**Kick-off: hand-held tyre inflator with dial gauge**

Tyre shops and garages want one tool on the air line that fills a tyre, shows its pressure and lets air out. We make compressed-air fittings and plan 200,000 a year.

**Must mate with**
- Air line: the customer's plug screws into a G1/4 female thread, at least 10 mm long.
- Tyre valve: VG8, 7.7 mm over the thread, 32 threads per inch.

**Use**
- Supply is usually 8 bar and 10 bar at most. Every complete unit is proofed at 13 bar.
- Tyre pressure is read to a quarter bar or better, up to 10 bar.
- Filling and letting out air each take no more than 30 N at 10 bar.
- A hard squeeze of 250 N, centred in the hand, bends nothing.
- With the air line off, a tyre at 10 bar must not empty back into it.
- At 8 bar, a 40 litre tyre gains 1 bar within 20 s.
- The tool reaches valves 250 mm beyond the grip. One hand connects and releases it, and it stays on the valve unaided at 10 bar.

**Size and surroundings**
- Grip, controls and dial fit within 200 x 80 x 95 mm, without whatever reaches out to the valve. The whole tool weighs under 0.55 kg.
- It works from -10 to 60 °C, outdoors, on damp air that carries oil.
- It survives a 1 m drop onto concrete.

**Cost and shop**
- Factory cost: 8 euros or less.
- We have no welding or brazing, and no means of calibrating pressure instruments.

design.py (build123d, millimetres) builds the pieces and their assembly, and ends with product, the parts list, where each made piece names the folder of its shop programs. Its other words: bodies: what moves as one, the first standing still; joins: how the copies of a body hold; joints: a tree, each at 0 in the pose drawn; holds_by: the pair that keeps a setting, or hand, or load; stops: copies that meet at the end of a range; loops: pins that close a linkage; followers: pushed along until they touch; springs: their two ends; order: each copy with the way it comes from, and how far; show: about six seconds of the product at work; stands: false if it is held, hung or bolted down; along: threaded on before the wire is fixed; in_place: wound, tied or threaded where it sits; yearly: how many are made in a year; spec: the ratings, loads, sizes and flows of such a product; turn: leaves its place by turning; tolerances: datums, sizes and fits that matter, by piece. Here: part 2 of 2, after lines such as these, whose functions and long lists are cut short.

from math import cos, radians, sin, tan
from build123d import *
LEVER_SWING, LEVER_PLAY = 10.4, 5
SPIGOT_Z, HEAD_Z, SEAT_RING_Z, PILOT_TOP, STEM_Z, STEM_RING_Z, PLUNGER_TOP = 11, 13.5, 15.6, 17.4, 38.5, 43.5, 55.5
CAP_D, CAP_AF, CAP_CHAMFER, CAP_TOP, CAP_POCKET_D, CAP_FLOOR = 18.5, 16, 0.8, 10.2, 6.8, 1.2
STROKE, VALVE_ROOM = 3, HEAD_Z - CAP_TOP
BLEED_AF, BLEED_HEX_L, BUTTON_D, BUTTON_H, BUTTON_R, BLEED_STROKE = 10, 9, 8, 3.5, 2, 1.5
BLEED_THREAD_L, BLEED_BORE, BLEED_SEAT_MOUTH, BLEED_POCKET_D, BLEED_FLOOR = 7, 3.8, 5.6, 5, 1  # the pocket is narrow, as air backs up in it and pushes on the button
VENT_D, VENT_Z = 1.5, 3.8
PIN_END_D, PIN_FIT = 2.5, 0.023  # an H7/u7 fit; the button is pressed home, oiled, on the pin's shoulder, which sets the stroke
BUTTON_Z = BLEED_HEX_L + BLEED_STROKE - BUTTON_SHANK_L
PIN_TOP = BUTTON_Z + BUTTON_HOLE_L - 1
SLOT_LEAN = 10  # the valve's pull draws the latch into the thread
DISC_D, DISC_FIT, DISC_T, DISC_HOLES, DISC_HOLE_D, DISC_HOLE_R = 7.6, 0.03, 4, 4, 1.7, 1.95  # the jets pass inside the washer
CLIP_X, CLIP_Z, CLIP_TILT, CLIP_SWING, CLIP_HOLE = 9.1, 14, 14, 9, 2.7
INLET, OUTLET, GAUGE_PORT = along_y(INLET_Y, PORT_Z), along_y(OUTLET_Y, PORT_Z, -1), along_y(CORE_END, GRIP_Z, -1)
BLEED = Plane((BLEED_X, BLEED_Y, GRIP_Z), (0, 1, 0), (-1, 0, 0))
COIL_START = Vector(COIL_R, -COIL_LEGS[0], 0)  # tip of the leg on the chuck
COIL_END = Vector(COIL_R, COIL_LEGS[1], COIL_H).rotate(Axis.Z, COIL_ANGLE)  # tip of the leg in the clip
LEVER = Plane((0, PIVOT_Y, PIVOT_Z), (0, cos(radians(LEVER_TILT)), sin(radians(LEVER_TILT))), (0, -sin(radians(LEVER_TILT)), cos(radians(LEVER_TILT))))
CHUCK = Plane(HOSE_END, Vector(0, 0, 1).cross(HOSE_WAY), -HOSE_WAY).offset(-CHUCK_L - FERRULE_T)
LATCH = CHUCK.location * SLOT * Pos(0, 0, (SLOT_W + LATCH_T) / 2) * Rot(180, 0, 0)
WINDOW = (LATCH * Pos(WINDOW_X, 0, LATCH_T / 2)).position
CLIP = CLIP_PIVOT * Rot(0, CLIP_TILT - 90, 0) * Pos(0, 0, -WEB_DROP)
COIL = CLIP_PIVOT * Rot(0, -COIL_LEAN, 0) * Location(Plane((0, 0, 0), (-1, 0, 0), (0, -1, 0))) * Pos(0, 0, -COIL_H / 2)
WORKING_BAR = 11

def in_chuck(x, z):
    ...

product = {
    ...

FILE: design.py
    "stops": [{"joint": "lever", "at": -LEVER_PLAY, "between": ["Lever-1", "Body-1"]}, {"joint": "lever", "at": LEVER_SWING, "between": ["Lever-1", "Body-1"]},
              {"joint": "valve", "at": 0, "between": ["Seat ring-1", "Body-1"]}, {"joint": "valve", "at": VALVE_ROOM, "between": ["Plunger-1", "Valve cap-1"]},
              {"joint": "bleed", "at": BLEED_STROKE, "between": ["Bleed button-1", "Bleed housing-1"]}, {"joint": "bleed", "at": 0, "between": ["Bleed ring-1", "Bleed housing-1"]},
              {"joint": "clip", "at": 0, "between": ["Latch-1", "Chuck body-1"]}, {"joint": "clip", "at": CLIP_SWING, "between": ["Clip lever-1", "Chuck body-1"]}],
    "springs": [{"copy": "Valve spring-1", "from": ["frame", [0, 0, CAP_FLOOR]], "to": ["plunger", [0, 0, HEAD_Z]]},
                {"copy": "Bleed spring-1", "from": ["frame", BLEED.offset(BLEED_FLOOR).origin], "to": ["button", BLEED.offset(BUTTON_Z).origin]},
                {"copy": "Clip spring-1", "from": ["frame", (COIL * Pos(COIL_START)).position], "to": ["clip", (COIL * Pos(COIL_END)).position]}],

    "order": [
        {"put": ["Body-1"]},
        {"group": "plunger", "steps": [{"put": ["Plunger-1"]}, {"put": ["Seat ring-1"], "from": [0, 0, 1], "travel": 45}, {"put": ["Stem ring-1"], "from": [0, 0, 1], "travel": 15}]},
        {"put": ["@plunger"], "from": [0, 0, -1], "travel": 60},
        {"group": "cap", "steps": [{"put": ["Valve cap-1"]}, {"put": ["Cap ring-1"], "from": [0, 0, 1], "travel": 12}, {"put": ["Valve spring-1"], "from": [0, 0, 1], "travel": 15}]},
        {"put": ["@cap"], "from": [0, 0, -1], "travel": 20},
        {"put": ["Lever-1"], "from": LEVER.z_dir, "travel": 30},
        {"put": ["Lever rivet-1"], "from": [-1, 0, 0], "travel": 30},
        {"put": ["Grip sleeve-1"], "from": [0, 1, 0], "travel": 60},
        {"group": "bleed valve", "steps": [
            {"put": ["Bleed pin-1"]}, {"put": ["Bleed ring-1"], "from": BLEED.z_dir, "travel": 20}, {"put": ["Bleed housing-1"], "from": BLEED.z_dir, "travel": 20},
            {"put": ["Bleed spring-1"], "from": BLEED.z_dir, "travel": 15}, {"put": ["Bleed button-1"], "from": BLEED.z_dir, "travel": 10}]},
        {"put": ["@bleed valve"], "from": BLEED.z_dir, "travel": 20},
        {"group": "gauge", "steps": [
            {"put": ["Gauge stem-1", "Gauge case-1", "Gauge dial-1", "Gauge pointer-1", "Gauge window-1"]},
            {"put": ["Boot-1"], "in_place": "opened"}]},  # hooked on the stem, then stretched open over the case
        {"put": ["@gauge"], "from": [0, 1, 0], "travel": 20},
        {"group": "hose", "steps": [  # both ferrules are crimped before the clip is riveted on
            {"put": ["Hose-1"]}, {"put": ["Ferrule-1"], "from": [0, -1, 0], "travel": 20}, {"put": ["Hose tail-1"], "from": [0, -1, 0], "travel": 20},
            {"put": ["Ferrule-2"], "from": -CHUCK.z_dir, "travel": 20},
            {"group": "chuck", "steps": [
                {"put": ["Chuck body-1"]}, {"put": ["Depressor-1"], "from": -CHUCK.z_dir, "travel": 20}, {"put": ["Chuck washer-1"], "from": -CHUCK.z_dir, "travel": 15}]},
            {"put": ["@chuck"], "from": -CHUCK.z_dir, "travel": 20},
            {"put": ["Clip spring-1"], "from": CHUCK.x_dir, "travel": 15},
            {"group": "clip", "steps": [
                {"put": ["Clip lever-1"]},
                {"put": ["Latch-1"], "turn": {"at": WINDOW, "axis": CHUCK.y_dir, "angle": CLIP_TILT + SLOT_LEAN}, "from": -CLIP.x_axis.direction, "travel": 10}]},
            {"put": ["@clip"], "from": LATCH.x_axis.direction, "travel": 15}, {"put": ["Clip rivet-1"], "from": -CHUCK.y_dir, "travel": 20}]},
        {"put": ["@hose"], "from": [0, 1, 0], "travel": 150},  # tail first through the rubber loop
    ],
    "tolerances": {  # the two press fits: H7/u7 in the button, H7/s7 in the chuck
        "Bleed pin": {"features": [{"at": [(PIN_END_D + PIN_FIT) / 2, 0, (BUTTON_Z + PIN_TOP) / 2], "size": "js7"}]},
        "Depressor": {"features": [{"at": [(DISC_D + DISC_FIT) / 2, 0, DISC_T / 2], "size": "js7"}]},
    },
    "spec": {
        "celsius": [-10, 60],
        "mates": [["Body-1", "G1/4"]],
        "loads": [{"in": "Body-1", "bar": WORKING_BAR}, {"joint": "lever", "newtons": 60}],
        "work": [{"drive": "lever", "by": "hand", "out": "valve", "travel": STROKE, "newtons": 70}, {"drive": "clip", "by": "finger", "out": "latch", "travel": 1.4, "newtons": 27}],
        "flows": [
            {"of": "air", "bar": WORKING_BAR, "in": INLET.offset(2).origin, "out": in_chuck(0, 1), "open": {"lever": LEVER_SWING}, "shut": {"lever": 0}, "bore": 3},
            {"of": "air", "bar": WORKING_BAR, "in": in_chuck(0, 1), "out": BLEED.from_local_coords((0, BLEED_AF / 2 - 0.5, VENT_Z)), "open": {"bleed": BLEED_STROKE}, "shut": {"bleed": 0}, "bore": 1}],
    },
    "show": [{"move": {"clip": CLIP_SWING}, "seconds": 0.6}, {"move": {"clip": 0, "pointer": 20}, "seconds": 0.6},
             {"move": {"lever": LEVER_SWING}, "seconds": 0.5}, {"move": {"pointer": 150}, "seconds": 1.6}, {"move": {"lever": 0, "pointer": 130}, "seconds": 0.6},
             {"move": {"bleed": BLEED_STROKE}, "seconds": 0.3}, {"move": {"pointer": 95}, "seconds": 1.2}, {"move": {"bleed": 0}, "seconds": 0.4}],
}
